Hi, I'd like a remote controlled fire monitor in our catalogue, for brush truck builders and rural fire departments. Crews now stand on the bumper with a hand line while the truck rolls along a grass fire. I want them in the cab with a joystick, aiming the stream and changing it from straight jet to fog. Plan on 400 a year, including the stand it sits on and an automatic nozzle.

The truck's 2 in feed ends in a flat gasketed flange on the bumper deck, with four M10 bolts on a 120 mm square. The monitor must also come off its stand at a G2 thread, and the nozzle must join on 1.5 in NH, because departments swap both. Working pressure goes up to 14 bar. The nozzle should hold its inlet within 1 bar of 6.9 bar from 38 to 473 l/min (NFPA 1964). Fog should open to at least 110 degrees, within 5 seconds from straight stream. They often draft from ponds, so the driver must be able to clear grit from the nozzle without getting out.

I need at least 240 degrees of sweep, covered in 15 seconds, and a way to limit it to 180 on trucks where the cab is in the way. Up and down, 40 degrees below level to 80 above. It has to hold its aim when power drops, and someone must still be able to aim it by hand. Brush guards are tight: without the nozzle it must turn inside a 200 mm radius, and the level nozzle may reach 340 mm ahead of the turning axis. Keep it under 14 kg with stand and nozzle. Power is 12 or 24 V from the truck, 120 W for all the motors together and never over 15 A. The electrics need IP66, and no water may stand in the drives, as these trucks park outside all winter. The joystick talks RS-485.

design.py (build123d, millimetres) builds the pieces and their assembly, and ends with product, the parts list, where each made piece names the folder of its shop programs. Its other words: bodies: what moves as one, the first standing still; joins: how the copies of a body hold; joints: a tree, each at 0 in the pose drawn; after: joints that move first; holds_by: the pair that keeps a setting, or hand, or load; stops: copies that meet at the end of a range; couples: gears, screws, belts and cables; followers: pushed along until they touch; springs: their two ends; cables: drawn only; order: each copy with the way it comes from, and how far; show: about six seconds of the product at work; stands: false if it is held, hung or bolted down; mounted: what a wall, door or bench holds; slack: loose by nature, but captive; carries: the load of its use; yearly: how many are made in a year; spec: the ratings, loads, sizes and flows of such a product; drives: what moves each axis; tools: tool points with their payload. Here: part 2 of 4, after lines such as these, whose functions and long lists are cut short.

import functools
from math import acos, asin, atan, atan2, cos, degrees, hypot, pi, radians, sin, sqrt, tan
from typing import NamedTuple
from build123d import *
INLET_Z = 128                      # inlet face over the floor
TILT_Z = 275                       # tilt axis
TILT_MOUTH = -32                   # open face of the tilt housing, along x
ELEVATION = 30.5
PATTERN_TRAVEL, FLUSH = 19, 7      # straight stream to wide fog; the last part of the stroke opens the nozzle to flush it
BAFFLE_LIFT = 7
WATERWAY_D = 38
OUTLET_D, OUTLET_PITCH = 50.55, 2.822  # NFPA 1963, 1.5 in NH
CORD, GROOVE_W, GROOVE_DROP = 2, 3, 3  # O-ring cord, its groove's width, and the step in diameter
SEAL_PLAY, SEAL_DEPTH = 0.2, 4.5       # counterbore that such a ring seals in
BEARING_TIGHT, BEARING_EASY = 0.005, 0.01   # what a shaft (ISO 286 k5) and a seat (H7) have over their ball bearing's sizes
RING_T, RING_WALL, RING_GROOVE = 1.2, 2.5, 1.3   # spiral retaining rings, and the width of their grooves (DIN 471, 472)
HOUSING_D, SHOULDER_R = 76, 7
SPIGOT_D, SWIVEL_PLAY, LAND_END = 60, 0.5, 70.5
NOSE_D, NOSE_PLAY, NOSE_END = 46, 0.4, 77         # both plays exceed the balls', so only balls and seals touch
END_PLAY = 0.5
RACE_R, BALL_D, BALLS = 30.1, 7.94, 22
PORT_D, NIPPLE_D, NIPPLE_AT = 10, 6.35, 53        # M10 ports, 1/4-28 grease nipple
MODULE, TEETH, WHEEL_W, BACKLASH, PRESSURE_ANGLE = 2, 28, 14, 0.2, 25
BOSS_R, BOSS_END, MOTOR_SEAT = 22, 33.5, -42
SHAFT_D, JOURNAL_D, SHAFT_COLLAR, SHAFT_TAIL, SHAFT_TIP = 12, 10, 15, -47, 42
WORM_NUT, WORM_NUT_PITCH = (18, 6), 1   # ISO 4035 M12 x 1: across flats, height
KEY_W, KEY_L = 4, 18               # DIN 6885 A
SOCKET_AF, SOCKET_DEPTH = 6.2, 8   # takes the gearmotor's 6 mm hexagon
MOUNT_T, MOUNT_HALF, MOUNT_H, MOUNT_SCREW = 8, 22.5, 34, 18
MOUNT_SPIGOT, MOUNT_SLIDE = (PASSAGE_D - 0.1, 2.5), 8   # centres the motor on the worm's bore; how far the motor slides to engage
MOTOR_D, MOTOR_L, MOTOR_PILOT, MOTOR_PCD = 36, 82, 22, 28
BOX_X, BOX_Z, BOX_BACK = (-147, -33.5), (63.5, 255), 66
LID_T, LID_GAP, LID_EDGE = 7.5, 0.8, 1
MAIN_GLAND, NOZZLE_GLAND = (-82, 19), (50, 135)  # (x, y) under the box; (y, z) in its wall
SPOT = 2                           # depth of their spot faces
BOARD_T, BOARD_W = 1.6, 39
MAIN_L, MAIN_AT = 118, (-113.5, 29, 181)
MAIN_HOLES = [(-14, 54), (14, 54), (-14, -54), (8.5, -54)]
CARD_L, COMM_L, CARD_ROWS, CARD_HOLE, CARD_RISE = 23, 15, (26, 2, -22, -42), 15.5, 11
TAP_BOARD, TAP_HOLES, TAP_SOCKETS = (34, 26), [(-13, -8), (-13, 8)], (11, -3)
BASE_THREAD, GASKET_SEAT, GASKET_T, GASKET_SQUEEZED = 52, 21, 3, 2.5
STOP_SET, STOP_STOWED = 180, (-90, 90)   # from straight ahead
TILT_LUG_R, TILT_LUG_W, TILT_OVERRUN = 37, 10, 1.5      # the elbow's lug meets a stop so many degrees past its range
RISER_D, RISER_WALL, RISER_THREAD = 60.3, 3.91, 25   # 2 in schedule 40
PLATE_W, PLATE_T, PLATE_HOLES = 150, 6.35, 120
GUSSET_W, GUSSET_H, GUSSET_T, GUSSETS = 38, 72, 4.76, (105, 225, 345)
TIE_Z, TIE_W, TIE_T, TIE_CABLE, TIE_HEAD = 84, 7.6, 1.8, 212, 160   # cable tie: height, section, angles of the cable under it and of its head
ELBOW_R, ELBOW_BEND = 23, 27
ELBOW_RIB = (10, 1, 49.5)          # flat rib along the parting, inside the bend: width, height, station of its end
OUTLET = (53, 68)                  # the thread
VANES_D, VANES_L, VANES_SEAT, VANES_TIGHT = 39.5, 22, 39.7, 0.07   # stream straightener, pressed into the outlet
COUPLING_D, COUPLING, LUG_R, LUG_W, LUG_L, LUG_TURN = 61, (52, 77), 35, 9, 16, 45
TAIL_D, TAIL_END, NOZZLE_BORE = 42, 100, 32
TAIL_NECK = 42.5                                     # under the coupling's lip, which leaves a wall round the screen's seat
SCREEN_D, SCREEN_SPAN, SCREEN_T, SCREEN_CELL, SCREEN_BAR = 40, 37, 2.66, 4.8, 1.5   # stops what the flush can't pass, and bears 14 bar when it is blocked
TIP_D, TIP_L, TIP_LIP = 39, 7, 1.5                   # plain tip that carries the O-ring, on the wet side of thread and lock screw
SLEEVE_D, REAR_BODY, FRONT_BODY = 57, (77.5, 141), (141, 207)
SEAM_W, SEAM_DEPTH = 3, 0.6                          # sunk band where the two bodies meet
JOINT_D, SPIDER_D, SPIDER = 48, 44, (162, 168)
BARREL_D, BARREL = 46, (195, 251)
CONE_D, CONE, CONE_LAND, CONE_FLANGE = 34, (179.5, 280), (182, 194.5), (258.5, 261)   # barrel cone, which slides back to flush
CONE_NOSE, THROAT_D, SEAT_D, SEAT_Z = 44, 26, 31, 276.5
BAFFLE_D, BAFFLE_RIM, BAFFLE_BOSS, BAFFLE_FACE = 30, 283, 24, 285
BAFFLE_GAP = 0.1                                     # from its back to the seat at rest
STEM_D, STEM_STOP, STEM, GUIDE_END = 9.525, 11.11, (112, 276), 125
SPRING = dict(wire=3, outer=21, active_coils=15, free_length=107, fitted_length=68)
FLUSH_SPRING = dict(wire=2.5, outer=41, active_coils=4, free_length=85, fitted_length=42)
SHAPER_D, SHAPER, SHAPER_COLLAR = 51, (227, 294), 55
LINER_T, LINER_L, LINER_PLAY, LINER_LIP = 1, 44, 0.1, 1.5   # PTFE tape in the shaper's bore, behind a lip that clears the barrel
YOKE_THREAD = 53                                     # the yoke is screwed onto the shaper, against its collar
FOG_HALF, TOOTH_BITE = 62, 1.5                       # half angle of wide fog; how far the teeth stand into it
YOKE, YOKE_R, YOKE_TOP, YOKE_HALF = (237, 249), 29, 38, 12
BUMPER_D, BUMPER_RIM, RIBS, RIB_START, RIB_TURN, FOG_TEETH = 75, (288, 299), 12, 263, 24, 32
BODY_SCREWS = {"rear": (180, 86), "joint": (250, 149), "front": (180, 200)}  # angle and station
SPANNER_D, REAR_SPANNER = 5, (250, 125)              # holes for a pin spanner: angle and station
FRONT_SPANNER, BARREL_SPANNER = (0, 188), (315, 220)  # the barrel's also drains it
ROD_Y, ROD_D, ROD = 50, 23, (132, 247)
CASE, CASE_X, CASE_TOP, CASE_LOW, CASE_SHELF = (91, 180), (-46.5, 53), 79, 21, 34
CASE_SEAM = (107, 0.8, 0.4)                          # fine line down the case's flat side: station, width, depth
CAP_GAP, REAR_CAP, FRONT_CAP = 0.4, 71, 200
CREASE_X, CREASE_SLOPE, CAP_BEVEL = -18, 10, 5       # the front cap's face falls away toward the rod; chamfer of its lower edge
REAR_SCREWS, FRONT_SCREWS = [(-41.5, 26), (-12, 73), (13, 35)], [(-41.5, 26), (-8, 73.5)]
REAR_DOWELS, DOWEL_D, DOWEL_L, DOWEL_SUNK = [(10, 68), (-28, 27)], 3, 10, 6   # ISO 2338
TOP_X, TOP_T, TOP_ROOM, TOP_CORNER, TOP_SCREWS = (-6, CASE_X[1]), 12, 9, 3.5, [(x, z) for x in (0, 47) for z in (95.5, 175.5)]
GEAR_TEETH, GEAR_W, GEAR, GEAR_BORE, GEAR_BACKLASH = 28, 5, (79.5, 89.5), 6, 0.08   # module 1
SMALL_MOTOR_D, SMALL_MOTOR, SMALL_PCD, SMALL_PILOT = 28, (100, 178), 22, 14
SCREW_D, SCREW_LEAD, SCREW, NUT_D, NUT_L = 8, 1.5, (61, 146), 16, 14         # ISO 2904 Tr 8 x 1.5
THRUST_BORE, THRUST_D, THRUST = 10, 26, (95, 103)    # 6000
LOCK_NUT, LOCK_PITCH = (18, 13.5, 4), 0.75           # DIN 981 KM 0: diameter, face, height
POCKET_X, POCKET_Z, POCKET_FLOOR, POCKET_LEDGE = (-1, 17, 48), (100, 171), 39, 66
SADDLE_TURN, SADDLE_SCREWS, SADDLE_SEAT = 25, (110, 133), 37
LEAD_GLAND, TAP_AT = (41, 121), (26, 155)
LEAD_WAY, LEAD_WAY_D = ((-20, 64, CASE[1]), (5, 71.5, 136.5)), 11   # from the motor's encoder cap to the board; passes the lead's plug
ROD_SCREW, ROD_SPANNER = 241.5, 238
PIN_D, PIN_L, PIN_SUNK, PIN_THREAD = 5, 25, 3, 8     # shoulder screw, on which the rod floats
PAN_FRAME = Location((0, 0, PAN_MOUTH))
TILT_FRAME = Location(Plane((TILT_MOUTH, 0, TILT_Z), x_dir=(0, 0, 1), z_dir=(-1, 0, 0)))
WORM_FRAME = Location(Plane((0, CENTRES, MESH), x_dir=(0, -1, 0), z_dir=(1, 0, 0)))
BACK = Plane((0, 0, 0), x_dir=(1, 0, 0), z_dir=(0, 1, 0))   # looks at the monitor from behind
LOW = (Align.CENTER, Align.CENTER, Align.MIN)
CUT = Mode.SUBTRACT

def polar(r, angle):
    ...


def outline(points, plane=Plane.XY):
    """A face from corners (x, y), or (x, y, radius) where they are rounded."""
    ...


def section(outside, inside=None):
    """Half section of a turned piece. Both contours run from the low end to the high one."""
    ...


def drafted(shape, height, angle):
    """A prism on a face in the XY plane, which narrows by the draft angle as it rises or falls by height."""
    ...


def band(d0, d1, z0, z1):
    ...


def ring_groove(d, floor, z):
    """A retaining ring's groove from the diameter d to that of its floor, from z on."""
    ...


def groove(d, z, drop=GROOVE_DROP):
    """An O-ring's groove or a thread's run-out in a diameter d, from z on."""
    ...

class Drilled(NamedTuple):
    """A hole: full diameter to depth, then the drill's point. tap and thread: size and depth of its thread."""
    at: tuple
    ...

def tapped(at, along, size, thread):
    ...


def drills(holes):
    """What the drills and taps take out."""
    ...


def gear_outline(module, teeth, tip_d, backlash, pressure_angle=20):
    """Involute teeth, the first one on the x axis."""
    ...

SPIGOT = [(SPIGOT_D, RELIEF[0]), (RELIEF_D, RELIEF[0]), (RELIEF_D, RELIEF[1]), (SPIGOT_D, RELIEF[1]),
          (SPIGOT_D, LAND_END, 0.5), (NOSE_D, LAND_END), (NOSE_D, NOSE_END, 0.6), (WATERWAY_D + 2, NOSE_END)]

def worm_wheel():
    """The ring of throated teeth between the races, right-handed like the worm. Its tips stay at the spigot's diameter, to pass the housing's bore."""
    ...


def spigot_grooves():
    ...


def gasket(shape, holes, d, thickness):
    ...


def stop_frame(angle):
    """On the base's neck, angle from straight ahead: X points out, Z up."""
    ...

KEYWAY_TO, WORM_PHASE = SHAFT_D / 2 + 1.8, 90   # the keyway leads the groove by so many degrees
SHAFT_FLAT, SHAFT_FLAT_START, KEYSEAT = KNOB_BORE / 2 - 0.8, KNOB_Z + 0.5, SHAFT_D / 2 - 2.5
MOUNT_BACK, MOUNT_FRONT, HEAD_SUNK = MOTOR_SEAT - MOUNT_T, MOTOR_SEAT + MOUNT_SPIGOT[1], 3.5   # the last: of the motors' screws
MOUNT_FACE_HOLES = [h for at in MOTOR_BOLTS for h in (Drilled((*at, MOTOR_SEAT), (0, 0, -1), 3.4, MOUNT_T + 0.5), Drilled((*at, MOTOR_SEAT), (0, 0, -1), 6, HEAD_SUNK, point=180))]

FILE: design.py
MOUNT_BOLT_HOLES = [Drilled((-MOUNT_H / 2, s * MOUNT_SCREW, MOTOR_SEAT - MOUNT_T / 2), (1, 0, 0), 4.5, MOUNT_H + 0.5) for s in (-1, 1)]
MOUNT_PILOT = Drilled((0, 0, MOUNT_BACK), (0, 0, 1), MOTOR_PILOT + 0.05, 2.5, point=180)
MOUNT_PASSAGE = Drilled((0, 0, MOUNT_FRONT), (0, 0, -1), 13, MOUNT_FRONT - MOUNT_BACK + 0.5)


def mount_outline():
    return outline([(sx * MOUNT_H / 2, sy * MOUNT_HALF, 1) for sx, sy in ((-1, -1), (1, -1), (1, 1), (-1, 1))])


def make_motor_mount():
    with BuildPart() as mount:
        extrude(Pos(0, 0, MOUNT_BACK) * mount_outline(), MOUNT_T)
        revolve(section([(MOUNT_SPIGOT[0], MOTOR_SEAT), (MOUNT_SPIGOT[0], MOUNT_FRONT, 0.5)]), Axis.Z)
        add(drills([MOUNT_PASSAGE, MOUNT_PILOT, *MOUNT_FACE_HOLES, *MOUNT_BOLT_HOLES]), mode=CUT)
    return mount.part


# ---------------------------------------------------------------- boards
CARD_HOLES = [(-CARD_HOLE, 0), (CARD_HOLE, 0)]
STANDOFFS = [(x, row) for row in CARD_ROWS for x, _ in CARD_HOLES]


def board(size, holes):
    with BuildPart() as plate:
        with BuildSketch():
            RectangleRounded(*size, 1)
            for x, y, d in holes:
                with Locations((x, y)):
                    Circle(d / 2, mode=CUT)
        extrude(amount=BOARD_T)
    return plate.part


def make_main_board():
    return board((BOARD_W, MAIN_L), [(*at, 4.3) for at in MAIN_HOLES] + [(*at, 3.2) for at in STANDOFFS])


def make_motor_board():
    return board((BOARD_W, CARD_L), [(*at, 3.2) for at in CARD_HOLES])


def make_comm_board():
    return board((BOARD_W, COMM_L), [(*at, 3.2) for at in CARD_HOLES])


def make_actuator_board():
    return board(TAP_BOARD, [(*at, 3.2) for at in TAP_HOLES])


# ---------------------------------------------------------------- outlet elbow: Z runs into the swivel, X down the stream
ELBOW_COLLAR = -1                  # where the spigot's diameter ends, outside the housing
ELBOW_FRAME = Location(Plane((0, 0, TILT_MOUTH), x_dir=(0, 1, 0), z_dir=(1, 0, 0)))   # the outlet's axis
OUTLET_OUT = [(2 * ELBOW_R, OUTLET[0] - 4), (2 * ELBOW_R, OUTLET[0]), (OUTLET_D - 3, OUTLET[0]), (OUTLET_D, OUTLET[0] + 1.5), (OUTLET_D, OUTLET[1], 1.8)]
OUTLET_IN = [(WATERWAY_D, OUTLET[1] - VANES_L), (VANES_SEAT, OUTLET[1] - VANES_L), (VANES_SEAT, OUTLET[1] - 0.4), (VANES_SEAT + 0.8, OUTLET[1])]


def elbow_bend(r, back, ahead):
    """A round of radius r from z = back in the spigot, round the bend, to station ahead."""
    start = TILT_MOUTH + ELBOW_BEND
    disc = Plane.XY.offset(start) * Face(Wire.make_circle(r))
    with BuildPart() as run:
        extrude(disc, back - start, dir=(0, 0, 1))
        revolve(disc, Axis((ELBOW_BEND, 0, start), (0, -1, 0)), 90)
        extrude(ELBOW_FRAME * Pos(0, 0, ELBOW_BEND) * Face(Wire.make_circle(r)), ahead - ELBOW_BEND, dir=(1, 0, 0))
    return run.part


def elbow_outside():
    """What stays as cast: the bend, the collar's back, the rib and the stop lug."""
    width, high, end = ELBOW_RIB
    top = TILT_MOUTH + ELBOW_R + high
    rib = outline([(21, top - 4), (end, top - 4), (end, top, 1), (SPIGOT_D / 2 + 1, top, 2.5), (SPIGOT_D / 2, -3), (21, -3)])
    lug = outline([(-10, 1), (-TILT_LUG_R, 1), (-TILT_LUG_R, -6.5, 2), (-10, -14)])
    with BuildPart() as part:
        add(elbow_bend(ELBOW_R, -2, OUTLET[0]))
        revolve(section([(ELBOW_R * 2 - 6, -8), (SPIGOT_D + 2, -4.5), (SPIGOT_D + 2, 1.5)]), Axis.Z)
        for side in (-1, 1):
            add(Plane.XZ * drafted(lug, side * TILT_LUG_W / 2, 2))
            add(Plane.XZ * drafted(rib, side * width / 2, 2))
    return part.part


def make_elbow():
    with BuildPart() as elbow:
        add(elbow_outside())
        add(Pos(0, 0, ELBOW_COLLAR) * Solid.make_cylinder(HOUSING_D / 2 + 4, 5), mode=CUT)
        revolve(section([(SPIGOT_D, ELBOW_COLLAR), *SPIGOT]), Axis.Z)
        add(worm_wheel())
        add(ELBOW_FRAME * Solid.revolve(section(OUTLET_OUT[2:]), 360, Axis.Z))
        add(spigot_grooves(), mode=CUT)
        add(elbow_bend(WATERWAY_D / 2, NOSE_END + 1, OUTLET[1] + 1), mode=CUT)
        add(ELBOW_FRAME * Solid.revolve(section(OUTLET_IN[1:]), 360, Axis.Z), mode=CUT)
        revolve(section([(WATERWAY_D - 2, NOSE_END - 2), (WATERWAY_D + 4, NOSE_END + 1)]), Axis.Z, mode=CUT)
    return elbow.part


def vane_windows():
    """The six cells of the stream straightener."""
    with BuildSketch() as cells:
        Circle(VANES_D / 2 - 1.4)
        with PolarLocations(0, 3):
            Rectangle(VANES_D, 1.4, mode=CUT)
        fillet(cells.vertices(), 0.8)
    return cells.sketch


VANES_OUT = [(VANES_D, 0, 0.4), (VANES_D, VANES_L / 2), (VANES_SEAT + VANES_TIGHT, VANES_L / 2 + 1), (VANES_SEAT + VANES_TIGHT, VANES_L - 0.2)]


def make_straightener():
    with BuildPart() as vanes:
        revolve(section(VANES_OUT), Axis.Z)
        extrude(vane_windows(), VANES_L, mode=CUT)
    return vanes.part


# ---------------------------------------------------------------- nozzle: Z down the stream, Y toward the actuator
TAIL_START = OUTLET[1] + GASKET_SQUEEZED
TAIL_FLANGE = TAIL_START + 3.75
COUPLING_OUT = [(COUPLING_D, COUPLING[0]), (COUPLING_D, COUPLING[1], 1.5)]
COUPLING_IN = [(OUTLET_D + 1.6, COUPLING[0]), (OUTLET_D, COUPLING[0] + 0.8), (OUTLET_D, OUTLET[1] - 0.5), (OUTLET_D + 1, OUTLET[1] - 0.5),
               (OUTLET_D + 1, TAIL_FLANGE), (TAIL_NECK + 0.3, TAIL_FLANGE), (TAIL_NECK + 0.3, COUPLING[1])]


def lug_outline():
    """The coupling seen from the end, with its two rocker lugs."""
    with BuildSketch() as shape:
        Circle(COUPLING_D / 2)
        RectangleRounded(2 * LUG_R, LUG_W, 1.5, rotation=LUG_TURN)
        fillet([v for v in shape.vertices() if abs(hypot(v.X, v.Y) - COUPLING_D / 2) < 0.01 and abs(v.Y) > 1], 2.5)
    return shape.face()


def make_coupling():
    with BuildPart() as coupling:
        revolve(section(COUPLING_OUT), Axis.Z)
        extrude(Pos(0, 0, COUPLING[0]) * lug_outline(), LUG_L)
        revolve(section(COUPLING_IN), Axis.Z, mode=CUT)
    return coupling.part


TAIL_OUT = [(46.4, TAIL_START), (47, TAIL_START + 0.3), (47, TAIL_FLANGE), (TAIL_NECK, TAIL_FLANGE), (TAIL_NECK, COUPLING[1]), (TAIL_D, COUPLING[1] + 0.3),
            (TAIL_D, TAIL_END - TIP_L, 1), (TIP_D, TAIL_END - TIP_L), (TIP_D, TAIL_END, 0.5)]
TAIL_IN = [(SCREEN_D + 0.3, TAIL_START), (SCREEN_D + 0.3, TAIL_START + SCREEN_T), (SCREEN_SPAN, TAIL_START + SCREEN_T),
           (NOZZLE_BORE, TAIL_START + SCREEN_T + 4), (NOZZLE_BORE, TAIL_END)]
TAIL_SLOT, TAIL_SLOT_DEPTH = (SCREEN_SPAN, 6.35), 7   # across the bore, for a flat key
TAIL_SEAL, JOINT_SEAL = TAIL_END - TIP_LIP - GROOVE_W, SPIDER[0] - TIP_LIP - GROOVE_W
THREAD_MOUTH, SOCKET_RUN_OUT = 0.8, TIP_L - END_PLAY + GROOVE_W   # a socket's chamfer; its thread ends so far from the tip


def make_tail():
    """Carries the swivel coupling and the screen"""
    with BuildPart() as tail:
        revolve(section(TAIL_OUT, TAIL_IN), Axis.Z)
        revolve([groove(TAIL_D, REAR_BODY[0]), groove(TIP_D, TAIL_SEAL)], Axis.Z, mode=CUT)
        with BuildSketch(Plane.XY.offset(TAIL_START)):
            SlotOverall(*TAIL_SLOT)
        extrude(amount=TAIL_SLOT_DEPTH, mode=CUT)
    return tail.part


def screen_outline():
    """A disc with square windows, whole or cut short by the waterway's edge."""
    with BuildSketch() as windows:
        with GridLocations(SCREEN_CELL + SCREEN_BAR, SCREEN_CELL + SCREEN_BAR, 6, 6):
            RectangleRounded(SCREEN_CELL, SCREEN_CELL, 0.5)
        Circle(SCREEN_SPAN / 2, mode=Mode.INTERSECT)
    with BuildSketch() as disc:
        Circle(SCREEN_D / 2)
        add([window for window in windows.faces() if window.area > SCREEN_CELL ** 2 / 3], mode=CUT)
    return disc.face()


def make_screen():
    with BuildPart() as screen:
        extrude(screen_outline(), SCREEN_T)
    return screen.part


def socket(d, tip_d, mouth, tip, floor):
    """From the mouth inward: a fine female thread, its run-out, and the bore that the O-ring seals in."""
    way = 1 if tip > mouth else -1
    end, step = tip - way * SOCKET_RUN_OUT, tip - way * (TIP_L - END_PLAY)
    return [(d + 2 * THREAD_MOUTH, mouth), (d, mouth + way * THREAD_MOUTH), (d, end), (d + 0.5, end), (d + 0.5, step),
            (tip_d + SEAL_PLAY, step, 1.2), (tip_d + SEAL_PLAY, floor)]


def lock_hole(name, bore):
    angle, z = BODY_SCREWS[name]
    return tapped((*polar(SLEEVE_D / 2, angle), z), (*polar(-1, angle), 0), 4, (SLEEVE_D - bore) / 2 + 2)


def spanner_hole(d, angle, z, depth=3):
    return Drilled((*polar(d / 2, angle), z), (*polar(-1, angle), 0), SPANNER_D, depth)


SADDLE_WAY = polar(1, 90 - SADDLE_TURN)
REAR_OUT = [(SLEEVE_D - 2, REAR_BODY[0]), (SLEEVE_D, REAR_BODY[0] + 1), (SLEEVE_D, REAR_BODY[1] - SEAM_W), (SLEEVE_D - 2 * SEAM_DEPTH, REAR_BODY[1] - SEAM_W),
            (SLEEVE_D - 2 * SEAM_DEPTH, REAR_BODY[1]), (JOINT_D, REAR_BODY[1]), (JOINT_D, SPIDER[0] - TIP_L, 1), (SPIDER_D, SPIDER[0] - TIP_L), (SPIDER_D, SPIDER[0], 0.5)]
REAR_IN = [*socket(TAIL_D, TIP_D, REAR_BODY[0], TAIL_END, TAIL_END), (NOZZLE_BORE, TAIL_END), (NOZZLE_BORE, SPIDER[0] - 8), (WATERWAY_D, SPIDER[0])]
REAR_HOLES = [lock_hole("rear", TAIL_D), spanner_hole(SLEEVE_D, *REAR_SPANNER)] + [
    tapped((*polar(SLEEVE_D / 2, 90 - SADDLE_TURN), z), (-SADDLE_WAY[0], -SADDLE_WAY[1], 0), 5, 7.5) for z in SADDLE_SCREWS]


def make_rear_body():
    with BuildPart() as body:
        revolve(section(REAR_OUT, REAR_IN), Axis.Z)
        revolve([groove(JOINT_D, REAR_BODY[1]), groove(SPIDER_D, JOINT_SEAL)], Axis.Z, mode=CUT)
        add(drills(REAR_HOLES), mode=CUT)
    return body.part


FRONT_OUT = [(SLEEVE_D - 1, FRONT_BODY[0]), (SLEEVE_D, FRONT_BODY[0] + 0.5), (SLEEVE_D, FRONT_BODY[1], 1.5)]
BARREL_THREAD, RING_ROOM = CONE_LAND[1] + GROOVE_W, 40   # where the barrel's socket is threaded from; bore behind the cone's land
FRONT_IN = [*socket(JOINT_D, SPIDER_D, FRONT_BODY[0], *SPIDER), (RING_ROOM, SPIDER[1]), (RING_ROOM, CONE_LAND[0]), (CONE_D + SEAL_PLAY, CONE_LAND[0]),
            (CONE_D + SEAL_PLAY, CONE_LAND[1], 1), (TAIL_D + 0.5, CONE_LAND[1]), (TAIL_D + 0.5, BARREL_THREAD), (TAIL_D, BARREL_THREAD),
            (TAIL_D, FRONT_BODY[1] - THREAD_MOUTH), (TAIL_D + 2 * THREAD_MOUTH, FRONT_BODY[1])]
FRONT_HOLES = [lock_hole("joint", JOINT_D), lock_hole("front", TAIL_D), spanner_hole(SLEEVE_D, *FRONT_SPANNER)]


def make_front_body():
    with BuildPart() as body:
        revolve(section(FRONT_OUT, FRONT_IN), Axis.Z)
        add(drills(FRONT_HOLES), mode=CUT)
    return body.part


FLUSH_SEAT, FLUSH_POCKET = CONE_FLANGE[0] - FLUSH_SPRING["fitted_length"], FLUSH_SPRING["outer"] + 1
BARREL_OUT = [(TAIL_D, BARREL[0], 1), (TAIL_D, FRONT_BODY[1]), (BARREL_D, FRONT_BODY[1]), (BARREL_D, BARREL[1], 0.5)]
BARREL_IN = [(CONE_D + 1, BARREL[0]), (CONE_D + 1, FLUSH_SEAT, 0.3), (FLUSH_POCKET, FLUSH_SEAT), (FLUSH_POCKET, BARREL[1] - 0.5), (FLUSH_POCKET + 1, BARREL[1])]
BARREL_HOLE = spanner_hole(BARREL_D, *BARREL_SPANNER)


def make_barrel():
    """Guides the shaper and seats the flush spring; it stays dry."""
    with BuildPart() as barrel:
        revolve(section(BARREL_OUT, BARREL_IN), Axis.Z)
        revolve(groove(TAIL_D, FRONT_BODY[1] - GROOVE_W), Axis.Z, mode=CUT)
        add(drills([BARREL_HOLE]), mode=CUT)
    return barrel.part


CONE_OUT = [(CONE_D, CONE[0], 0.3), (CONE_D, CONE_FLANGE[0]), (BARREL_D, CONE_FLANGE[0], 0.3), (BARREL_D, CONE_FLANGE[1]), (CONE_NOSE, CONE_FLANGE[1]),
            (CONE_NOSE, CONE[1], 0.3)]
CONE_IN = [(THROAT_D + 4, CONE[0]), (THROAT_D, CONE[0] + 8), (THROAT_D, SEAT_Z), (SEAT_D, SEAT_Z), (CONE_NOSE - 1, CONE[1])]
CONE_SEAL, NOSE_SEAL = CONE_LAND[1] - GROOVE_W - 2, CONE[1] - 5
CONE_RING = (CONE_D - 1.7, CONE_LAND[0] - RING_T - 0.1)   # floor and place of the groove


def make_barrel_cone():
    """Carries the baffle's seat. Spring and water hold it forward on its ring, until the shaper takes its flange back."""
    with BuildPart() as cone:
        revolve(section(CONE_OUT, CONE_IN), Axis.Z)
        revolve([groove(CONE_D, CONE_SEAL), groove(CONE_NOSE, NOSE_SEAL), ring_groove(CONE_D, *CONE_RING)], Axis.Z, mode=CUT)
    return cone.part


SPIDER_OUT = [(12, GUIDE_END), (12.8, GUIDE_END + 0.4), (12.8, SPIDER[0]), (SPIDER_D, SPIDER[0], 0.4), (SPIDER_D, SPIDER[1], 0.4)]
SPIDER_BORE, WINDOW = 9.6, (14.75, 8.5, 76)   # windows: radius, width and angle between their ends' centres


def spider_windows():
    with BuildSketch() as windows:
        for start in (0, 120, 240):
            with BuildLine(mode=Mode.PRIVATE):
                arc = CenterArc((0, 0), WINDOW[0], start, WINDOW[2])
            SlotArc(arc, WINDOW[1])
    return windows.sketch


def make_spider():
    """Guides the stem and seats its spring"""
    with BuildPart() as spider:
        revolve(section(SPIDER_OUT, [(SPIDER_BORE, GUIDE_END), (SPIDER_BORE, SPIDER[1])]), Axis.Z)
        extrude(Pos(0, 0, SPIDER[0]) * spider_windows(), SPIDER[1] - SPIDER[0], mode=CUT)
    return spider.part


STEM_OUT = [(STEM_D - 1, STEM[0]), (STEM_D, STEM[0] + 0.5), (STEM_D, SPIDER[1]), (STEM_STOP, SPIDER[1]), (STEM_STOP, STEM[1], 0.5)]
STEM_HOLES = [tapped((0, 0, STEM[0]), (0, 0, 1), 6, 13), tapped((0, 0, STEM[1]), (0, 0, -1), 6, 13)]


def make_stem():
    """Its shoulder rests on the spider, so that the baffle stays when the cone goes back"""
    with BuildPart() as stem:
        revolve(section(STEM_OUT), Axis.Z)
        add(drills(STEM_HOLES), mode=CUT)
    return stem.part


SEAT_FACE, SEAT_END = SPIDER[0] - SPRING["fitted_length"], GUIDE_END - BAFFLE_LIFT
SEAT_OUT = [(11, SEAT_FACE - 6), (21, SEAT_FACE - 2), (21, SEAT_FACE), (12.8, SEAT_FACE), (12.8, SEAT_END, 0.4)]
SEAT_IN = [(6.4, SEAT_FACE - 6), (6.4, STEM[0]), (SPIDER_BORE, STEM[0]), (SPIDER_BORE, SEAT_END)]


def make_spring_seat():
    """Meets the spider's guide when the baffle is wide open"""
    with BuildPart() as seat:
        revolve(section(SEAT_OUT, SEAT_IN), Axis.Z)
    return seat.part


BAFFLE_BACK, BAFFLE_SOCKET = STEM[1] - 5, 11.2
BAFFLE_FLAT = SEAT_Z + BAFFLE_GAP   # its flat back turns the jet outward, and so keeps its opening force at any flow
BAFFLE_OUT = [(13, BAFFLE_BACK), (17, BAFFLE_FLAT), (BAFFLE_D, BAFFLE_FLAT), (BAFFLE_D, BAFFLE_RIM, 0.8), (BAFFLE_BOSS, BAFFLE_RIM), (BAFFLE_BOSS, BAFFLE_FACE, 0.3)]
BAFFLE_IN = [(BAFFLE_SOCKET, BAFFLE_BACK), (BAFFLE_SOCKET, STEM[1]), (6.4, STEM[1]), (6.4, BAFFLE_FACE - 1), (12, BAFFLE_FACE - 1), (12, BAFFLE_FACE)]
BAFFLE_NOTCHES, BAFFLE_NOTCH_W = [(polar(10, a), polar(14, a)) for a in range(0, 360, 60)], 4


def make_baffle():
    with BuildPart() as baffle:
        revolve(section(BAFFLE_OUT, BAFFLE_IN), Axis.Z)
        with BuildSketch(Plane.XY.offset(BAFFLE_RIM)):
            for inner, outer in BAFFLE_NOTCHES:
                SlotCenterPoint((Vector(inner) + Vector(outer)) / 2, outer, BAFFLE_NOTCH_W)
        extrude(amount=BAFFLE_FACE - BAFFLE_RIM, mode=CUT)
    return baffle.part


def fog_line(r):
    """Station of the sheet of water at the radius r, as it leaves the shaper's lip at wide fog."""
    return SHAPER[1] + (r - SHAPER_D / 2 + 0.5) / tan(radians(FOG_HALF))


SHAPER_LIP, SHAPER_THROAT, SHAPER_STEP = BARREL_D + 0.6, CONE_NOSE + SEAL_PLAY, CONE_FLANGE[1] + PATTERN_TRAVEL - FLUSH
LINER_BORE, LINER_Z = BARREL_D + LINER_PLAY, SHAPER[0] + LINER_LIP
SHAPER_BORE, SHAPER_THREAD = LINER_BORE + 2 * LINER_T, (YOKE[0] + GROOVE_W, YOKE[1] - 0.5)
SHAPER_OUT = [(SHAPER_COLLAR - 1, SHAPER[0]), (SHAPER_COLLAR, SHAPER[0] + 0.5), (SHAPER_COLLAR, YOKE[0]), (YOKE_THREAD, YOKE[0]), (YOKE_THREAD, SHAPER_THREAD[1] - 1),
              (SHAPER_D, SHAPER_THREAD[1]), (SHAPER_D, SHAPER[1], 0.3)]
SHAPER_IN = [(SHAPER_LIP + 1, SHAPER[0]), (SHAPER_LIP, SHAPER[0] + 0.8), (SHAPER_LIP, LINER_Z), (SHAPER_BORE, LINER_Z), (SHAPER_BORE, SHAPER_STEP),
             (SHAPER_THROAT + 0.8, SHAPER_STEP), (SHAPER_THROAT, SHAPER_STEP + 1), (SHAPER_THROAT, fog_line(SHAPER_THROAT / 2)), (SHAPER_D - 1, SHAPER[1])]


# Only the liner touches the barrel: over 22 mm at straight stream, and 34 mm where flush begins. At its friction of 0.1, with the rod 50 mm off the axis,
# the cone's 505 N in a flow at 14 bar ask 710 N of the rod; dirty, at 0.15, they ask 900 N.
def make_shaper():
    with BuildPart() as shaper:
        revolve(section(SHAPER_OUT, SHAPER_IN), Axis.Z)
        revolve(groove(YOKE_THREAD, YOKE[0], YOKE_THREAD - SHAPER_D), Axis.Z, mode=CUT)
    return shaper.part


def yoke_outline():
    """A ring that rises in two tangents to a flat under the push rod."""
    corner = Vector(YOKE_HALF, YOKE_TOP)
    touch = polar(YOKE_R, degrees(atan2(corner.Y, corner.X) - acos(YOKE_R / corner.length)))
    with BuildSketch() as shape:
        Circle(YOKE_R)
        add(outline([touch, (YOKE_HALF, YOKE_TOP, 3), (-YOKE_HALF, YOKE_TOP, 3), (-touch[0], touch[1])]))
    return shape.face()


YOKE_IN = [(YOKE_THREAD + 0.4, YOKE[0]), (YOKE_THREAD, YOKE[0] + 0.2), (YOKE_THREAD, YOKE[1] - 0.2), (YOKE_THREAD + 0.4, YOKE[1])]
PIN_HOLES = [Drilled((0, YOKE_TOP, ROD_SCREW), (0, -1, 0), PIN_D, PIN_SUNK, point=180), tapped((0, YOKE_TOP - PIN_SUNK, ROD_SCREW), (0, -1, 0), 4, 11)]


def make_yoke():
    with BuildPart() as yoke:
        extrude(Pos(0, 0, YOKE[0]) * yoke_outline(), YOKE[1] - YOKE[0])
        revolve(section(YOKE_IN), Axis.Z, mode=CUT)
        add(drills(PIN_HOLES), mode=CUT)
    return yoke.part


BUMPER_BORE = SHAPER_D + 0.1


def bumper_outside():
    """The bumper before its bore is taken out: sleeve, grip ribs, rim and fog teeth."""
    r, (z0, z1), bore = BUMPER_D / 2, BUMPER_RIM, BUMPER_BORE / 2
    with BuildPart() as part:
        revolve(outline([(0, YOKE[1]), (27.5, YOKE[1]), (30, RIB_START - 2, 8), (31, z0 - 1, 1.5), (r, z0, 1.5), (r - 0.3, z1 - 1.5, 0.6),
                         (bore + 1, SHAPER[1] - 0.5), (0, SHAPER[1] - 0.5)], Plane.XZ), Axis.Z)
        rib = loft([outline([(27, -w), (top, -w + 0.6, 1.2), (top, w - 0.6, 1.2), (27, w)], Plane.XY.offset(z))
                    for z, w, top in ((RIB_START, 3.8, 33), (z0 + 1, 4.4, 34.5))], mode=Mode.PRIVATE)
        tooth = loft([outline([(-w, z - 5), (w, z - 5), (w - 0.7, z, 0.6), (0.7 - w, z, 0.6)], Plane.YZ.offset(x))
                      for x, w, z in ((bore + 2, 1.7, fog_line(bore + 2) + TOOTH_BITE), (r - 1, 2.3, fog_line(r - 1) + TOOTH_BITE))], mode=Mode.PRIVATE)
        with PolarLocations(0, RIBS, start_angle=RIB_TURN):
            add(rib)
        with PolarLocations(0, FOG_TEETH):
            add(tooth)
    return part.part


def make_bumper():
    with BuildPart() as bumper:
        add(bumper_outside())
        Cylinder(BUMPER_BORE / 2, 2 * BUMPER_RIM[1], align=LOW, mode=CUT)
    return bumper.part


# ---------------------------------------------------------------- pattern actuator
SMALL_AT = (-GEAR_TEETH, ROD_Y)    # the motor's axis, one pitch diameter from the rod's
SMALL_BOLTS = [(SMALL_AT[0] + x, ROD_Y + y) for x, y in (polar(SMALL_PCD / 2, a) for a in (45, 135, 225, 315))]
LOBE_R = CASE_TOP - ROD_Y
CAP_SADDLE, SCALLOP_R, NOTCH, REAR_NOTCH = COUPLING_D / 2 + 1, ROD_D / 2 + 0.6, 7, 1.5


def lobe(far_side, saddle):
    """The actuator's section: the motor's round side, far_side's corners, and a saddle over the nozzle."""
    with BuildSketch() as shape:
        add(outline([(CASE_X[0], CASE_TOP, LOBE_R), (CASE_X[0], CASE_LOW, 4), *far_side]))
        Circle(saddle, mode=CUT)
    return shape.face()


def case_outline():
    return lobe([(17, CASE_LOW), (27, CASE_SHELF, 8), (CASE_X[1], CASE_SHELF, 3), (CASE_X[1], CASE_TOP, 1)], SLEEVE_D / 2)


def rear_outline():
    return lobe([(10, CASE_LOW), (20, 32, 4), (20, CASE_TOP, 20)], CAP_SADDLE)


def front_outline():
    return lobe([(-1, CASE_LOW), (-1, CASE_TOP, 1)], SLEEVE_D / 2 + 1.5) - Pos(0, ROD_Y) * Face(Wire.make_circle(SCALLOP_R))


def gear_room():
    with BuildSketch() as room:
        with Locations((SMALL_AT[0] / 2, ROD_Y)):
            SlotCenterToCenter(GEAR_TEETH, GEAR_TEETH + 3.6)
    return room.face()


TOP_PLANE = Plane((0, CASE_TOP, 0), x_dir=(1, 0, 0), z_dir=(0, 1, 0))   # its y runs against the stream


def pocket_outline(x0):
    return outline([(x0, -POCKET_Z[0], 6), (POCKET_X[2], -POCKET_Z[0], 6), (POCKET_X[2], -POCKET_Z[1], 6), (x0, -POCKET_Z[1], 6)])


def top_outline():
    with BuildSketch() as shape:
        add(outline([(TOP_X[0], -CASE[0]), (TOP_X[1], -CASE[0]), (TOP_X[1], -CASE[1]), (TOP_X[0], -CASE[1])]))
        chamfer(shape.vertices(), TOP_CORNER)
    return shape.face()


def saddle_spot(r, z):
    return SADDLE_WAY[0] * r, SADDLE_WAY[1] * r, z


SADDLE_DOWN = (-SADDLE_WAY[0], -SADDLE_WAY[1], 0)
TAP_SCREWS = [(TAP_AT[0] + x, TAP_AT[1] - y) for x, y in TAP_HOLES]
MOTOR_WALL, LEAD_RUN = SMALL_MOTOR[0] - CASE[0], Vector(LEAD_WAY[1]) - Vector(LEAD_WAY[0])
DOWEL_HOLES = [Drilled((*at, CASE[0]), (0, 0, 1), DOWEL_D - 0.01, DOWEL_SUNK + 1) for at in REAR_DOWELS]

CASE_HOLES = {
    "rear": [Drilled((*SMALL_AT, CASE[0]), (0, 0, 1), SMALL_PILOT + 0.1, MOTOR_WALL + 1)]
    + [h for at in SMALL_BOLTS for h in (Drilled((*at, CASE[0]), (0, 0, 1), 3.4, MOTOR_WALL + 1), Drilled((*at, CASE[0]), (0, 0, 1), 6, HEAD_SUNK, point=180))]
    + [tapped((*at, CASE[0]), (0, 0, 1), 3, 8) for at in REAR_SCREWS],
    "front": [Drilled((*SMALL_AT, CASE[1]), (0, 0, -1), SMALL_MOTOR_D + 0.5, CASE[1] - SMALL_MOTOR[0], point=180)]
    + [tapped((*at, CASE[1]), (0, 0, -1), 3, 8) for at in FRONT_SCREWS],
    "top": [tapped((x, CASE_TOP, z), (0, -1, 0), 3, 7) for x, z in TOP_SCREWS] + [tapped((x, POCKET_LEDGE, z), (0, -1, 0), 3, 5.5) for x, z in TAP_SCREWS]
    + [tapped((LEAD_GLAND[0], POCKET_FLOOR, LEAD_GLAND[1]), (0, -1, 0), 12, 8.5)],
    "saddle": [h for z in SADDLE_SCREWS for h in (Drilled(saddle_spot(64, z), SADDLE_DOWN, 9.5, 64 - SADDLE_SEAT, point=180), Drilled(saddle_spot(SADDLE_SEAT, z), SADDLE_DOWN, 5.5, 11))],
    "lead": [Drilled(tuple(Vector(LEAD_WAY[0]) - LEAD_RUN.normalized() * 4), tuple(LEAD_RUN.normalized()), LEAD_WAY_D, round(LEAD_RUN.length) + 4)],
}
ROD_BORE = [(THRUST_D + 1, CASE[0]), (THRUST_D + BEARING_EASY, CASE[0] + 0.5), (THRUST_D + BEARING_EASY, THRUST[1]), (ROD_D + 0.1, THRUST[1]),
            (ROD_D + 0.1, CASE[1] - 0.5), (ROD_D + 1.1, CASE[1])]
THRUST_RING = (THRUST_D + 1.2, THRUST[0] - RING_GROOVE)   # floor and place of the groove


def make_case():
    with BuildPart() as case:
        extrude(Pos(0, 0, CASE[0]) * case_outline(), CASE[1] - CASE[0])
        extrude(TOP_PLANE * pocket_outline(POCKET_X[0]), POCKET_LEDGE - CASE_TOP, mode=CUT)
        extrude(TOP_PLANE * pocket_outline(POCKET_X[1]), POCKET_FLOOR - CASE_TOP, mode=CUT)
        with Locations((CASE_X[0], ROD_Y, CASE_SEAM[0])):
            Box(2 * CASE_SEAM[2], CASE_TOP, CASE_SEAM[1], align=LOW, mode=CUT)
        for bore in (section(ROD_BORE), ring_groove(THRUST_D, *THRUST_RING)):
            add(Pos(0, ROD_Y) * Solid.revolve(bore, 360, Axis.Z), mode=CUT)
        for holes in (*CASE_HOLES.values(), DOWEL_HOLES):
            add(drills(holes), mode=CUT)
    return case.part


REAR_FACE, FRONT_FACE = CASE[0] - CAP_GAP, CASE[1] + CAP_GAP
GEAR_FLOOR, REAR_CAP_EDGE = GEAR[0] - 0.5, 2.5
CAP_CORD, CAP_SEAL_D, CAP_SEAL = 1.5, 8.5, (REAR_CAP + 2, REAR_CAP + 4)   # the lead screw's O-ring and its groove in the cap
NOTCH_WAYS, NOTCH_W = (225, 90), 9    # the heads of a cap's first two screws lie in notches that open this way
REAR_CAP_HOLES = [Drilled((*at, REAR_FACE), (0, 0, -1), 3.4, REAR_FACE - REAR_CAP + 0.5) for at in REAR_SCREWS] + [
    Drilled((0, ROD_Y, GEAR_FLOOR), (0, 0, -1), d, depth) for d, depth in ((GEAR_BORE + 2, 2), (GEAR_BORE + SEAL_PLAY, GEAR_FLOOR - REAR_CAP + 0.5))]
CAP_DOWEL_HOLES = [Drilled((*at, REAR_FACE), (0, 0, -1), DOWEL_D + 0.03, DOWEL_L - DOWEL_SUNK + 1) for at in REAR_DOWELS]
REAR_COUNTERBORE = Drilled((*REAR_SCREWS[2], REAR_CAP), (0, 0, 1), 6, REAR_NOTCH, point=180)   # keeps that head clear of the coupling's lugs


def cap_notches(screws):
    with BuildSketch() as notches:
        for at, way in zip(screws, NOTCH_WAYS):
            with Locations(Vector(at) + Vector(polar(6, way))):
                SlotCenterToCenter(12, NOTCH_W, rotation=way)
    return notches.sketch


def make_rear_cap():
    with BuildPart() as cap:
        extrude(Pos(0, 0, REAR_CAP) * rear_outline(), REAR_FACE - REAR_CAP)
        chamfer(cap.faces().sort_by(Axis.Z)[0].edges(), REAR_CAP_EDGE)
        extrude(Pos(0, 0, GEAR_FLOOR) * gear_room(), CASE[0] - GEAR_FLOOR, mode=CUT)
        extrude(Pos(0, 0, REAR_CAP) * cap_notches(REAR_SCREWS), REAR_NOTCH, mode=CUT)
        add(drills([*REAR_CAP_HOLES, *CAP_DOWEL_HOLES, REAR_COUNTERBORE]), mode=CUT)
        add(Pos(0, ROD_Y) * Solid.revolve(band(GEAR_BORE, CAP_SEAL_D, *CAP_SEAL), 360, Axis.Z), mode=CUT)
    return cap.part


FRONT_CAP_HOLES = [Drilled((*at, FRONT_CAP), (0, 0, -1), 3.4, FRONT_CAP - FRONT_FACE + 0.5) for at in FRONT_SCREWS]
LEAD_ROOM = Drilled((SMALL_AT[0] - 1, ROD_Y, FRONT_FACE), (0, 0, 1), 24, 10, point=180)


def make_front_cap():
    with BuildPart() as cap:
        extrude(Pos(0, 0, FRONT_FACE) * front_outline(), FRONT_CAP - FRONT_FACE)
        split(bisect_by=Plane((CREASE_X, 0, FRONT_CAP), z_dir=(sin(radians(CREASE_SLOPE)), 0, cos(radians(CREASE_SLOPE)))), keep=Keep.BOTTOM)
        split(bisect_by=Plane((0, CASE_LOW + CAP_BEVEL, FRONT_CAP), z_dir=(0, -1, 1)), keep=Keep.BOTTOM)
        extrude(Pos(0, 0, FRONT_CAP - NOTCH) * cap_notches(FRONT_SCREWS), NOTCH, mode=CUT)
        add(drills([*FRONT_CAP_HOLES, LEAD_ROOM]), mode=CUT)
    return cap.part


TOP_HOLES = [h for x, z in TOP_SCREWS for h in (Drilled((x, -z, TOP_T), (0, 0, -1), 3.4, TOP_T + 0.5), Drilled((x, -z, TOP_T), (0, 0, -1), 6, 6, point=180))]


def make_case_lid():
    with BuildPart() as lid:
        extrude(top_outline(), TOP_T)
        chamfer(lid.faces().sort_by(Axis.Z)[-1].edges(), LID_EDGE)
        extrude(pocket_outline(POCKET_X[0]), TOP_ROOM, mode=CUT)
        add(drills(TOP_HOLES), mode=CUT)
    return lid.part


def make_rear_gasket():
    return gasket(rear_outline() - gear_room(), REAR_SCREWS + REAR_DOWELS, 3.4, 0.5)


def make_front_gasket():
    return gasket(front_outline() - Pos(*LEAD_ROOM.at[:2]) * Face(Wire.make_circle(LEAD_ROOM.d / 2)), FRONT_SCREWS, 3.4, 0.5)


def make_top_gasket():
    return gasket(top_outline() - pocket_outline(POCKET_X[0]), [(x, -z) for x, z in TOP_SCREWS], 3.4, 0.5)


GEAR_OUT = [(8, GEAR[0]), (8, GEAR[0] + 0.4), (15, GEAR[0] + 0.4), (15, GEAR[1] - GEAR_W), (GEAR_TEETH + 2, GEAR[1] - GEAR_W), (GEAR_TEETH + 2, GEAR[1])]
GEAR_SCREW, GEAR_HOLE = GEAR[0] + 2.7, GEAR_BORE + 0.03
GEAR_LOCK = tapped((7.5, 0, GEAR_SCREW), (-1, 0, 0), 3, 5.8)


def make_gear():
    """On the motor and on the lead screw"""
    with BuildPart() as gear:
        revolve(section(GEAR_OUT[:4]), Axis.Z)
        extrude(Pos(0, 0, GEAR[1] - GEAR_W) * gear_outline(1, GEAR_TEETH, GEAR_TEETH + 2, GEAR_BACKLASH), GEAR_W)
        Cylinder(GEAR_HOLE / 2, 2 * GEAR[1], align=LOW, mode=CUT)
        add(drills([GEAR_LOCK]), mode=CUT)
    return gear.part


COLLAR_D, COLLAR_END, SCREW_FLAT = 14, THRUST[1] + 2, GEAR_BORE / 2 - 0.5
SCREW_THREAD, LOCK_THREAD = COLLAR_END + 3, THRUST[0] - 0.6
SCREW_OUT = [(GEAR_BORE - 1, SCREW[0]), (GEAR_BORE, SCREW[0] + 0.5), (GEAR_BORE, GEAR[1]), (THRUST_BORE, GEAR[1], 0.5), (THRUST_BORE, THRUST[1]),
             (COLLAR_D, THRUST[1]), (COLLAR_D, COLLAR_END), (SCREW_D, COLLAR_END), (SCREW_D, SCREW[1], 0.8)]
SCREW_END = tapped((0, 0, SCREW[1]), (0, 0, -1), 4, 6.5)   # holds the washer that stops the nut at straight stream
SCREW_GROOVES = [(6, COLLAR_END, SCREW_THREAD), (8.8, LOCK_THREAD, LOCK_THREAD + 1.3)]   # the threads' run-outs
SCREW_FLATS = [(SCREW[0], SCREW[0] + 8), (GEAR_SCREW - 2.4, GEAR_SCREW + 2.4)]


def make_lead_screw():
    """Runs in a bronze nut. Collar and lock nut clamp its ball bearing, which takes the thrust both ways"""
    with BuildPart() as screw:
        revolve(section(SCREW_OUT), Axis.Z)
        for d, z0, z1 in SCREW_GROOVES:
            revolve(band(d, THRUST_BORE + 1, z0, z1), Axis.Z, mode=CUT)
        for z0, z1 in SCREW_FLATS:
            with Locations((SCREW_FLAT, 0, z0)):
                Box(2, GEAR_BORE, z1 - z0, align=(Align.MIN, Align.CENTER, Align.MIN), mode=CUT)
        add(drills([SCREW_END]), mode=CUT)
    return screw.part


THUMB, THUMB_D = (SCREW[0] - 3, REAR_CAP - 1), 22
THUMB_OUT = [(THUMB_D, THUMB[0], 1), (THUMB_D, THUMB[1], 0.5)]
THUMB_HOLE = Drilled((0, 0, THUMB[1]), (0, 0, -1), GEAR_BORE + 0.1, THUMB[1] - SCREW[0], point=180)
THUMB_LOCK = tapped((THUMB_D / 2, 0, SCREW[0] + 4.5), (-1, 0, 0), 3, 9.4)


def make_thumb_knob():
    """Manual override of the pattern, round and knurled: fingers give it 1.5 N m at most, and the lead screw's plain 6 mm end yields at 5.8"""
    with BuildPart() as knob:
        revolve(section(THUMB_OUT), Axis.Z)
        add(drills([THUMB_HOLE, THUMB_LOCK]), mode=CUT)
    return knob.part


NUT_STOP, NUT_HEAD, NUT_SLEEVE, NUT_AF = COLLAR_END + PATTERN_TRAVEL, ROD[0] - 4, 12, 17
NUT_OUT = [(NUT_SLEEVE, NUT_STOP, 0.3), (NUT_SLEEVE, NUT_HEAD), (20, NUT_HEAD, 0.5), (20, ROD[0]), (NUT_D, ROD[0]), (NUT_D, ROD[0] + NUT_L, 1)]
NUT_IN = [(SCREW_D + 0.5, NUT_STOP), (SCREW_D + 0.5, NUT_HEAD), (SCREW_D, NUT_HEAD), (SCREW_D, ROD[0] + NUT_L)]
NUT_RELIEF = (NUT_D - 2.2, ROD[0], ROD[0] + 2.5)


def make_lead_nut():
    """At flush its sleeve meets the screw's collar, so both stops load the screw alone"""
    with BuildPart() as nut:
        revolve(section(NUT_OUT, NUT_IN), Axis.Z)
        revolve(band(NUT_RELIEF[0], NUT_D + 1, *NUT_RELIEF[1:]), Axis.Z, mode=CUT)
        Box(NUT_AF, ROD_D, ROD[1], align=LOW, mode=Mode.INTERSECT)
    return nut.part


ROD_SEAL = 156
ROD_OUT = [(ROD_D - 1.6, ROD[0]), (ROD_D, ROD[0] + 0.8), (ROD_D, ROD[1], 0.6)]
ROD_HOLE = tapped((0, 0, ROD[0]), (0, 0, 1), NUT_D, NUT_L + 2.5)._replace(depth=NUT_L + PATTERN_TRAVEL + 6)
PIN_HEAD = YOKE_TOP - PIN_SUNK + PIN_L   # the rod has 0.5 of play under it, and as much over the yoke
ROD_PIN = [Drilled((0, ROD_D / 2, ROD_SCREW), (0, -1, 0), PIN_D + 0.1, ROD_D + 0.5),
           Drilled((0, ROD_D / 2, ROD_SCREW), (0, -1, 0), PIN_D + 3.5, ROD_Y + ROD_D / 2 - PIN_HEAD + 0.5, point=180)]
ROD_SPANNER_HOLE = spanner_hole(ROD_D, 180, ROD_SPANNER)


def make_push_rod():
    with BuildPart() as rod:
        revolve(section(ROD_OUT), Axis.Z)
        revolve(groove(ROD_D, ROD_SEAL), Axis.Z, mode=CUT)
        add(drills([ROD_HOLE, *ROD_PIN, ROD_SPANNER_HOLE]), mode=CUT)
    return rod.part


# ---------------------------------------------------------------- bought parts
CAP_HEAD = {3: (5.5, 3, 2.5), 4: (7, 4, 3), 5: (8.5, 5, 4), 6: (10, 6, 5)}
POWER_D, LEAD_D = 8, 5             # supply cable and nozzle lead
GLAND_SIZES = {12: (15, 16.7, 22), 16: (19, 21.2, 25)}   # across flats, dome, height
BUTTON_HEAD = {3: (5.7, 1.65, 2), 4: (7.6, 2.2, 2.5), 5: (9.5, 2.75, 3), 6: (10.5, 3.3, 4)}


def hexagon(af, z0, z1):
    return Solid.extrude(outline([polar(af / sqrt(3), a) for a in range(0, 360, 60)], Plane.XY.offset(z0)), (0, 0, z1 - z0))


@functools.cache
def cap_screw(d, length):
    head, high, key = CAP_HEAD[d]
    with BuildPart() as screw:
        revolve(section([(0.78 * d, -length), (d, 0.11 * d - length), (d, 0), (head, 0), (head, high, 0.08 * d)]), Axis.Z)
        add(hexagon(key, 0.45 * high, high), mode=CUT)
    return screw.part


@functools.cache
def button_screw(d, length):
    head, high, key = BUTTON_HEAD[d]
    with BuildPart() as screw:
        revolve(section([(0.78 * d, -length), (d, 0.11 * d - length), (d, 0), (head, 0), (head, 0.15 * high), (0.86 * head, 0.5 * high), (0.46 * head, high)]), Axis.Z)
        add(hexagon(key, 0.4 * high, high), mode=CUT)
    return screw.part


@functools.cache
def set_screw(d, length):
    edge = min(0.12 * d, 0.6)
    with BuildPart() as screw:
        revolve(section([(d - 2 * edge, -length), (d, edge - length), (d, 0)]), Axis.Z)
        add(hexagon(d / 2, -0.39 * length, 0), mode=CUT)
    return screw.part


@functools.cache
def o_ring(bore, cord=CORD):
    with BuildPart() as ring:
        Torus((bore + cord) / 2, cord / 2)
    return ring.part


@functools.cache
def tube(inside, outside, length):
    with BuildPart() as ring:
        revolve(band(inside, outside, 0, length), Axis.Z)
    return ring.part


@functools.cache
def gland(d, cable):
    af, dome, high = GLAND_SIZES[d]
    with BuildPart() as part:
        revolve(section([(d, -8), (d, 5.5), (dome, 5.5), (dome, high - 5), (dome - 5, high)]), Axis.Z)
        add(hexagon(af, 0, 3.5))
        Cylinder(cable / 2, 3 * high, mode=CUT)
    return part.part


def coil(spring):
    return tube(spring["outer"] - 2 * spring["wire"], spring["outer"], spring["fitted_length"])


def spiral_ring(floor, inside=True):
    """In a groove with that floor, in a bore or on a shaft."""
    with BuildPart() as ring:
        revolve(band(*sorted((floor, floor + (-2 if inside else 2) * RING_WALL)), 0, RING_T), Axis.Z, 335)
    return ring.part


def make_liner():
    """Bearing tape, curled into the shaper with a gap between its ends."""
    with BuildPart() as liner:
        revolve(band(LINER_BORE, SHAPER_BORE, 0, LINER_L), Axis.Z, 356)
    return liner.part


def make_worm_nut():
    af, high = WORM_NUT
    with BuildPart() as nut:
        revolve(section([(af, 0), (af + 3, 1.2), (af + 3, high - 1.2), (af, high)], [(SHAFT_D, 0), (SHAFT_D, high)]), Axis.Z)
        add(hexagon(af, 0, high), mode=Mode.INTERSECT)
    return nut.part


def make_lock_nut():
    d, face, high = LOCK_NUT
    with BuildPart() as nut:
        revolve(section([(d, 0), (d, high - 1.3), (face, high)], [(THRUST_BORE, 0), (THRUST_BORE, high)]), Axis.Z)
        with PolarLocations(d / 2, 4):
            Box(4, 3, 3 * high, mode=CUT)
    return nut.part


def make_dowel():
    with BuildPart() as dowel:
        revolve(section([(DOWEL_D, 0, 0.3), (DOWEL_D, DOWEL_L, 0.3)]), Axis.Z)
    return dowel.part


def make_shoulder_screw():
    with BuildPart() as screw:
        revolve(section([(4, -PIN_L - PIN_THREAD, 0.4), (4, -PIN_L), (PIN_D - 0.03, -PIN_L), (PIN_D - 0.03, 0), (PIN_D + 3, 0), (PIN_D + 3, 4, 0.5)]), Axis.Z)
        add(hexagon(3, 1.5, 4), mode=CUT)
    return screw.part


def make_ball():
    with BuildPart() as ball:
        Sphere(BALL_D / 2)
    return ball.part


def make_key():
    with BuildPart() as key:
        with BuildSketch(Plane.YZ.offset(KEYSEAT)):
            SlotOverall(KEY_L, KEY_W, rotation=90)
        extrude(amount=KEY_W)
    return key.part


def make_nipple():
    with BuildPart() as nipple:
        revolve(section([(NIPPLE_D, -5), (NIPPLE_D, 4), (4.4, 5), (4.4, 7), (6.2, 8.3), (6.2, 9.4), (4, 11)]), Axis.Z)
        add(hexagon(7.5, 0, 3.5))
    return nipple.part


def make_blanking_plug():
    with BuildPart() as plug:
        revolve(section([(12, -7), (12, 0), (16, 0), (16, 3.5, 0.6)]), Axis.Z)
        add(hexagon(17, 0, 2.8))
    return plug.part


def make_standoff():
    with BuildPart() as standoff:
        add(hexagon(5.5, 0, CARD_RISE))
        Cylinder(1.5, 3 * CARD_RISE, mode=CUT)
    return standoff.part


def make_card_socket():
    with BuildPart() as socket_strip:
        Box(2 * 2.54, 5 * 2.54, 8.4, align=LOW)
        with Locations((0, 0, 1)), GridLocations(2.54, 2.54, 2, 5):
            Cylinder(0.55, 8, align=LOW, mode=CUT)
    return socket_strip.part


def gearmotor(d, length, pilot, shaft, bolts):
    """Gearhead, motor can and encoder cap, from the mounting face at z = 0 back along -z."""
    with BuildPart() as case:
        revolve(section([(d - 5, -length), (d - 3, 1 - length), (d - 3, 9 - length), (d - 0.6, 9 - length), (d - 0.6, -30), (d, -30), (d, 0, 0.4), (pilot, 0), (pilot, 2)],
                        [(0, -length), (0, -10), (shaft + 0.1, -10), (shaft + 0.1, 2)]), Axis.Z)
        with Locations(*bolts):
            Cylinder(1.5, 14, mode=CUT)
    return case.part


def make_gearmotor_shaft():
    reach = SHAFT_TAIL + SOCKET_DEPTH - 1 - MOUNT_BACK
    with BuildPart() as shaft:
        revolve(section([(8, -9.9), (8, 2.5)]), Axis.Z)
        add(hexagon(6, 2.5, reach) & Solid.revolve(section([(7.2, 0), (7.2, reach, 1)]), 360, Axis.Z))
    return shaft.part


def make_small_shaft():
    reach = SMALL_MOTOR[0] - GEAR[0] - 0.2
    with BuildPart() as shaft:
        revolve(section([(GEAR_BORE, -9.9), (GEAR_BORE, reach, 0.4)]), Axis.Z)
        with Locations((SCREW_FLAT, 0, 6)):
            Box(2, GEAR_BORE, reach, align=(Align.MIN, Align.CENTER, Align.MIN), mode=CUT)
    return shaft.part


def make_round_plug():
    """Moulded body of the nozzle lead's plug or socket, from the mating face along z."""
    with BuildPart() as plug:
        revolve(section([(10, 0), (10, 12), (14, 12), (14, 24), (12, 30), (9.5, 30), (9.5, 31.5), (11, 31.5), (10.5, 34), (8.5, 34), (8.5, 35.5), (9.5, 35.5), (8.5, 39)]), Axis.Z)
        Cylinder(LEAD_D / 2, 100, mode=CUT)
    return plug.part


def make_plug_nut():
    with BuildPart() as nut:
        revolve(section([(13, 0), (13, 2), (15, 2, 0.5), (15, 12, 0.5)], [(10, 0), (10, 12)]), Axis.Z)
    return nut.part


RECEPTACLE_L, PLUG_L = 19, 42


def make_power_receptacle():
    """Six-pole sealed receptacle with its shrunk boot, from the mating face along z."""
    with BuildPart() as shell:
        with BuildSketch():
            RectangleRounded(22, 19, 4)
        extrude(amount=14)
        with Locations((0, -10, 0)):
            Box(10, 3, 12, align=LOW)
        revolve(section([(17, 14), (14, RECEPTACLE_L)]), Axis.Z)
        Cylinder(POWER_D / 2, 100, mode=CUT)
    return shell.part


def make_power_plug():
    """Its plug with guarded latch and ribbed back shell, from the mating face along -z."""
    with BuildPart() as plug:
        with BuildSketch():
            RectangleRounded(22.5, 20, 3)
        extrude(amount=-16)
        with Locations((0, -11, -6)):
            Box(6, 3, 10)
            with GridLocations(12, 0, 2, 1):
                Box(1.5, 3, 10)
        with Locations((0, -11, -14)):
            Box(13.5, 3, 2)
        revolve(section([(11, -PLUG_L), (14, -41), (14, -39), (12.5, -39), (12.5, -37.5), (15, -37.5), (15, -35), (13, -35), (13, -33.5), (16, -33.5), (18, -16)]), Axis.Z)
        Cylinder(POWER_D / 2, 100, mode=CUT)
    return plug.part


TIED = polar((RISER_D + POWER_D) / 2, TIE_CABLE)   # where the supply cable lies on the riser


def tie_outline(over):
    """Round riser and cable, so far over both."""
    r0, r1 = RISER_D / 2 + over, POWER_D / 2 + over
    spread = degrees(acos((r0 - r1) / hypot(*TIED)))
    on_pipe, on_cable = ([Vector(centre) + Vector(polar(r, TIE_CABLE + a)) for a in (spread, middle, -spread)] for centre, r, middle in (((0, 0), r0, 180), (TIED, r1, 0)))
    with BuildSketch() as shape:
        with BuildLine():
            ThreePointArc(*on_pipe)
            ThreePointArc(*on_cable)
            for k in (0, 2):
                Line(on_pipe[k], on_cable[k])
        make_face()
    return shape.face()


def make_cable_tie():
    with BuildPart() as tie:
        extrude(tie_outline(TIE_T), TIE_W)
        with Locations(Rot(0, 0, TIE_HEAD) * Pos(RISER_D / 2 + 4, 0, TIE_W / 2)):
            Box(7, 10, TIE_W + 4)
        extrude(tie_outline(0), TIE_W, mode=CUT)
    return tie.part


# ---------------------------------------------------------------- places
MONITOR = Pos(0, 0, INLET_Z)
PAN, TILT = MONITOR * PAN_FRAME, MONITOR * TILT_FRAME
ELBOW = TILT * Rot(0, 0, ELEVATION - 90)
NOZZLE = MONITOR * Pos(0, 0, TILT_Z) * Rot(90 - ELEVATION, 0, 0)
SPIGOTS = [PAN, ELBOW]
DRIVES = [PAN * WORM_FRAME, TILT * WORM_FRAME]
WORMS = [DRIVES[0] * Rot(0, 0, WORM_PHASE), DRIVES[1] * Rot(0, 0, WORM_PHASE + TEETH * (ELEVATION - 90))]
REAR = MONITOR * BACK.location
MAIN = MONITOR * Pos(MAIN_AT) * BACK.location
CARDS = [MAIN * Pos(0, row, BOARD_T + CARD_RISE) for row in CARD_ROWS]
STOPS = [MONITOR * stop_frame(STOP_SET), *[MONITOR * stop_frame(angle) * Rot(180, 0, 0) for angle in STOP_STOWED]]
GUSSET_AT = [Rot(0, 0, a) * Pos(RISER_D / 2, GUSSET_T / 2, PLATE_T) * Rot(90, 0, 0) for a in GUSSETS]
ON_ROD = NOZZLE * Pos(0, ROD_Y)
ON_MOTOR = NOZZLE * Pos(*SMALL_AT)
GEARS = [ON_ROD, ON_MOTOR * Rot(0, 0, 90 + 180 / GEAR_TEETH)]
TOP = NOZZLE * TOP_PLANE.location
TAP = NOZZLE * Pos(TAP_AT[0], POCKET_LEDGE, TAP_AT[1]) * BACK.location
ROUND_PLUG = MONITOR * Location(Plane((52, -21, 235), z_dir=(0, -0.34, 0.94)))
GLAND_TIP, POWER_BEND, PLUG_HEADING, PLUG_LEAN = BOX_Z[0] + SPOT - GLAND_SIZES[16][2], 3 * POWER_D + 1, -60, 34
POWER_PLUG = MONITOR * Pos(*MAIN_GLAND, GLAND_TIP) * Rot(0, 0, PLUG_HEADING) * Pos(POWER_BEND, 0) * Rot(0, -PLUG_LEAN, 0) * Pos(-POWER_BEND, 0, -RECEPTACLE_L)
FLIP = Rot(180, 0, 0)


def seated(hole, sunk=0.0):
    """The place of a screw whose head bears sunk below the hole's mouth."""
    return Location(Plane(Vector(hole.at) + Vector(hole.along) * sunk, z_dir=-Vector(hole.along)))


def ringed(frame, z):
    return frame * Pos(0, 0, z + GROOVE_W / 2)


def spot(frame, *at):
    return [round(v, 3) for v in (frame * Pos(*at)).position]


def way(frame, *along):
    return [round(v, 5) for v in (frame * Pos(*along)).position - frame.position]
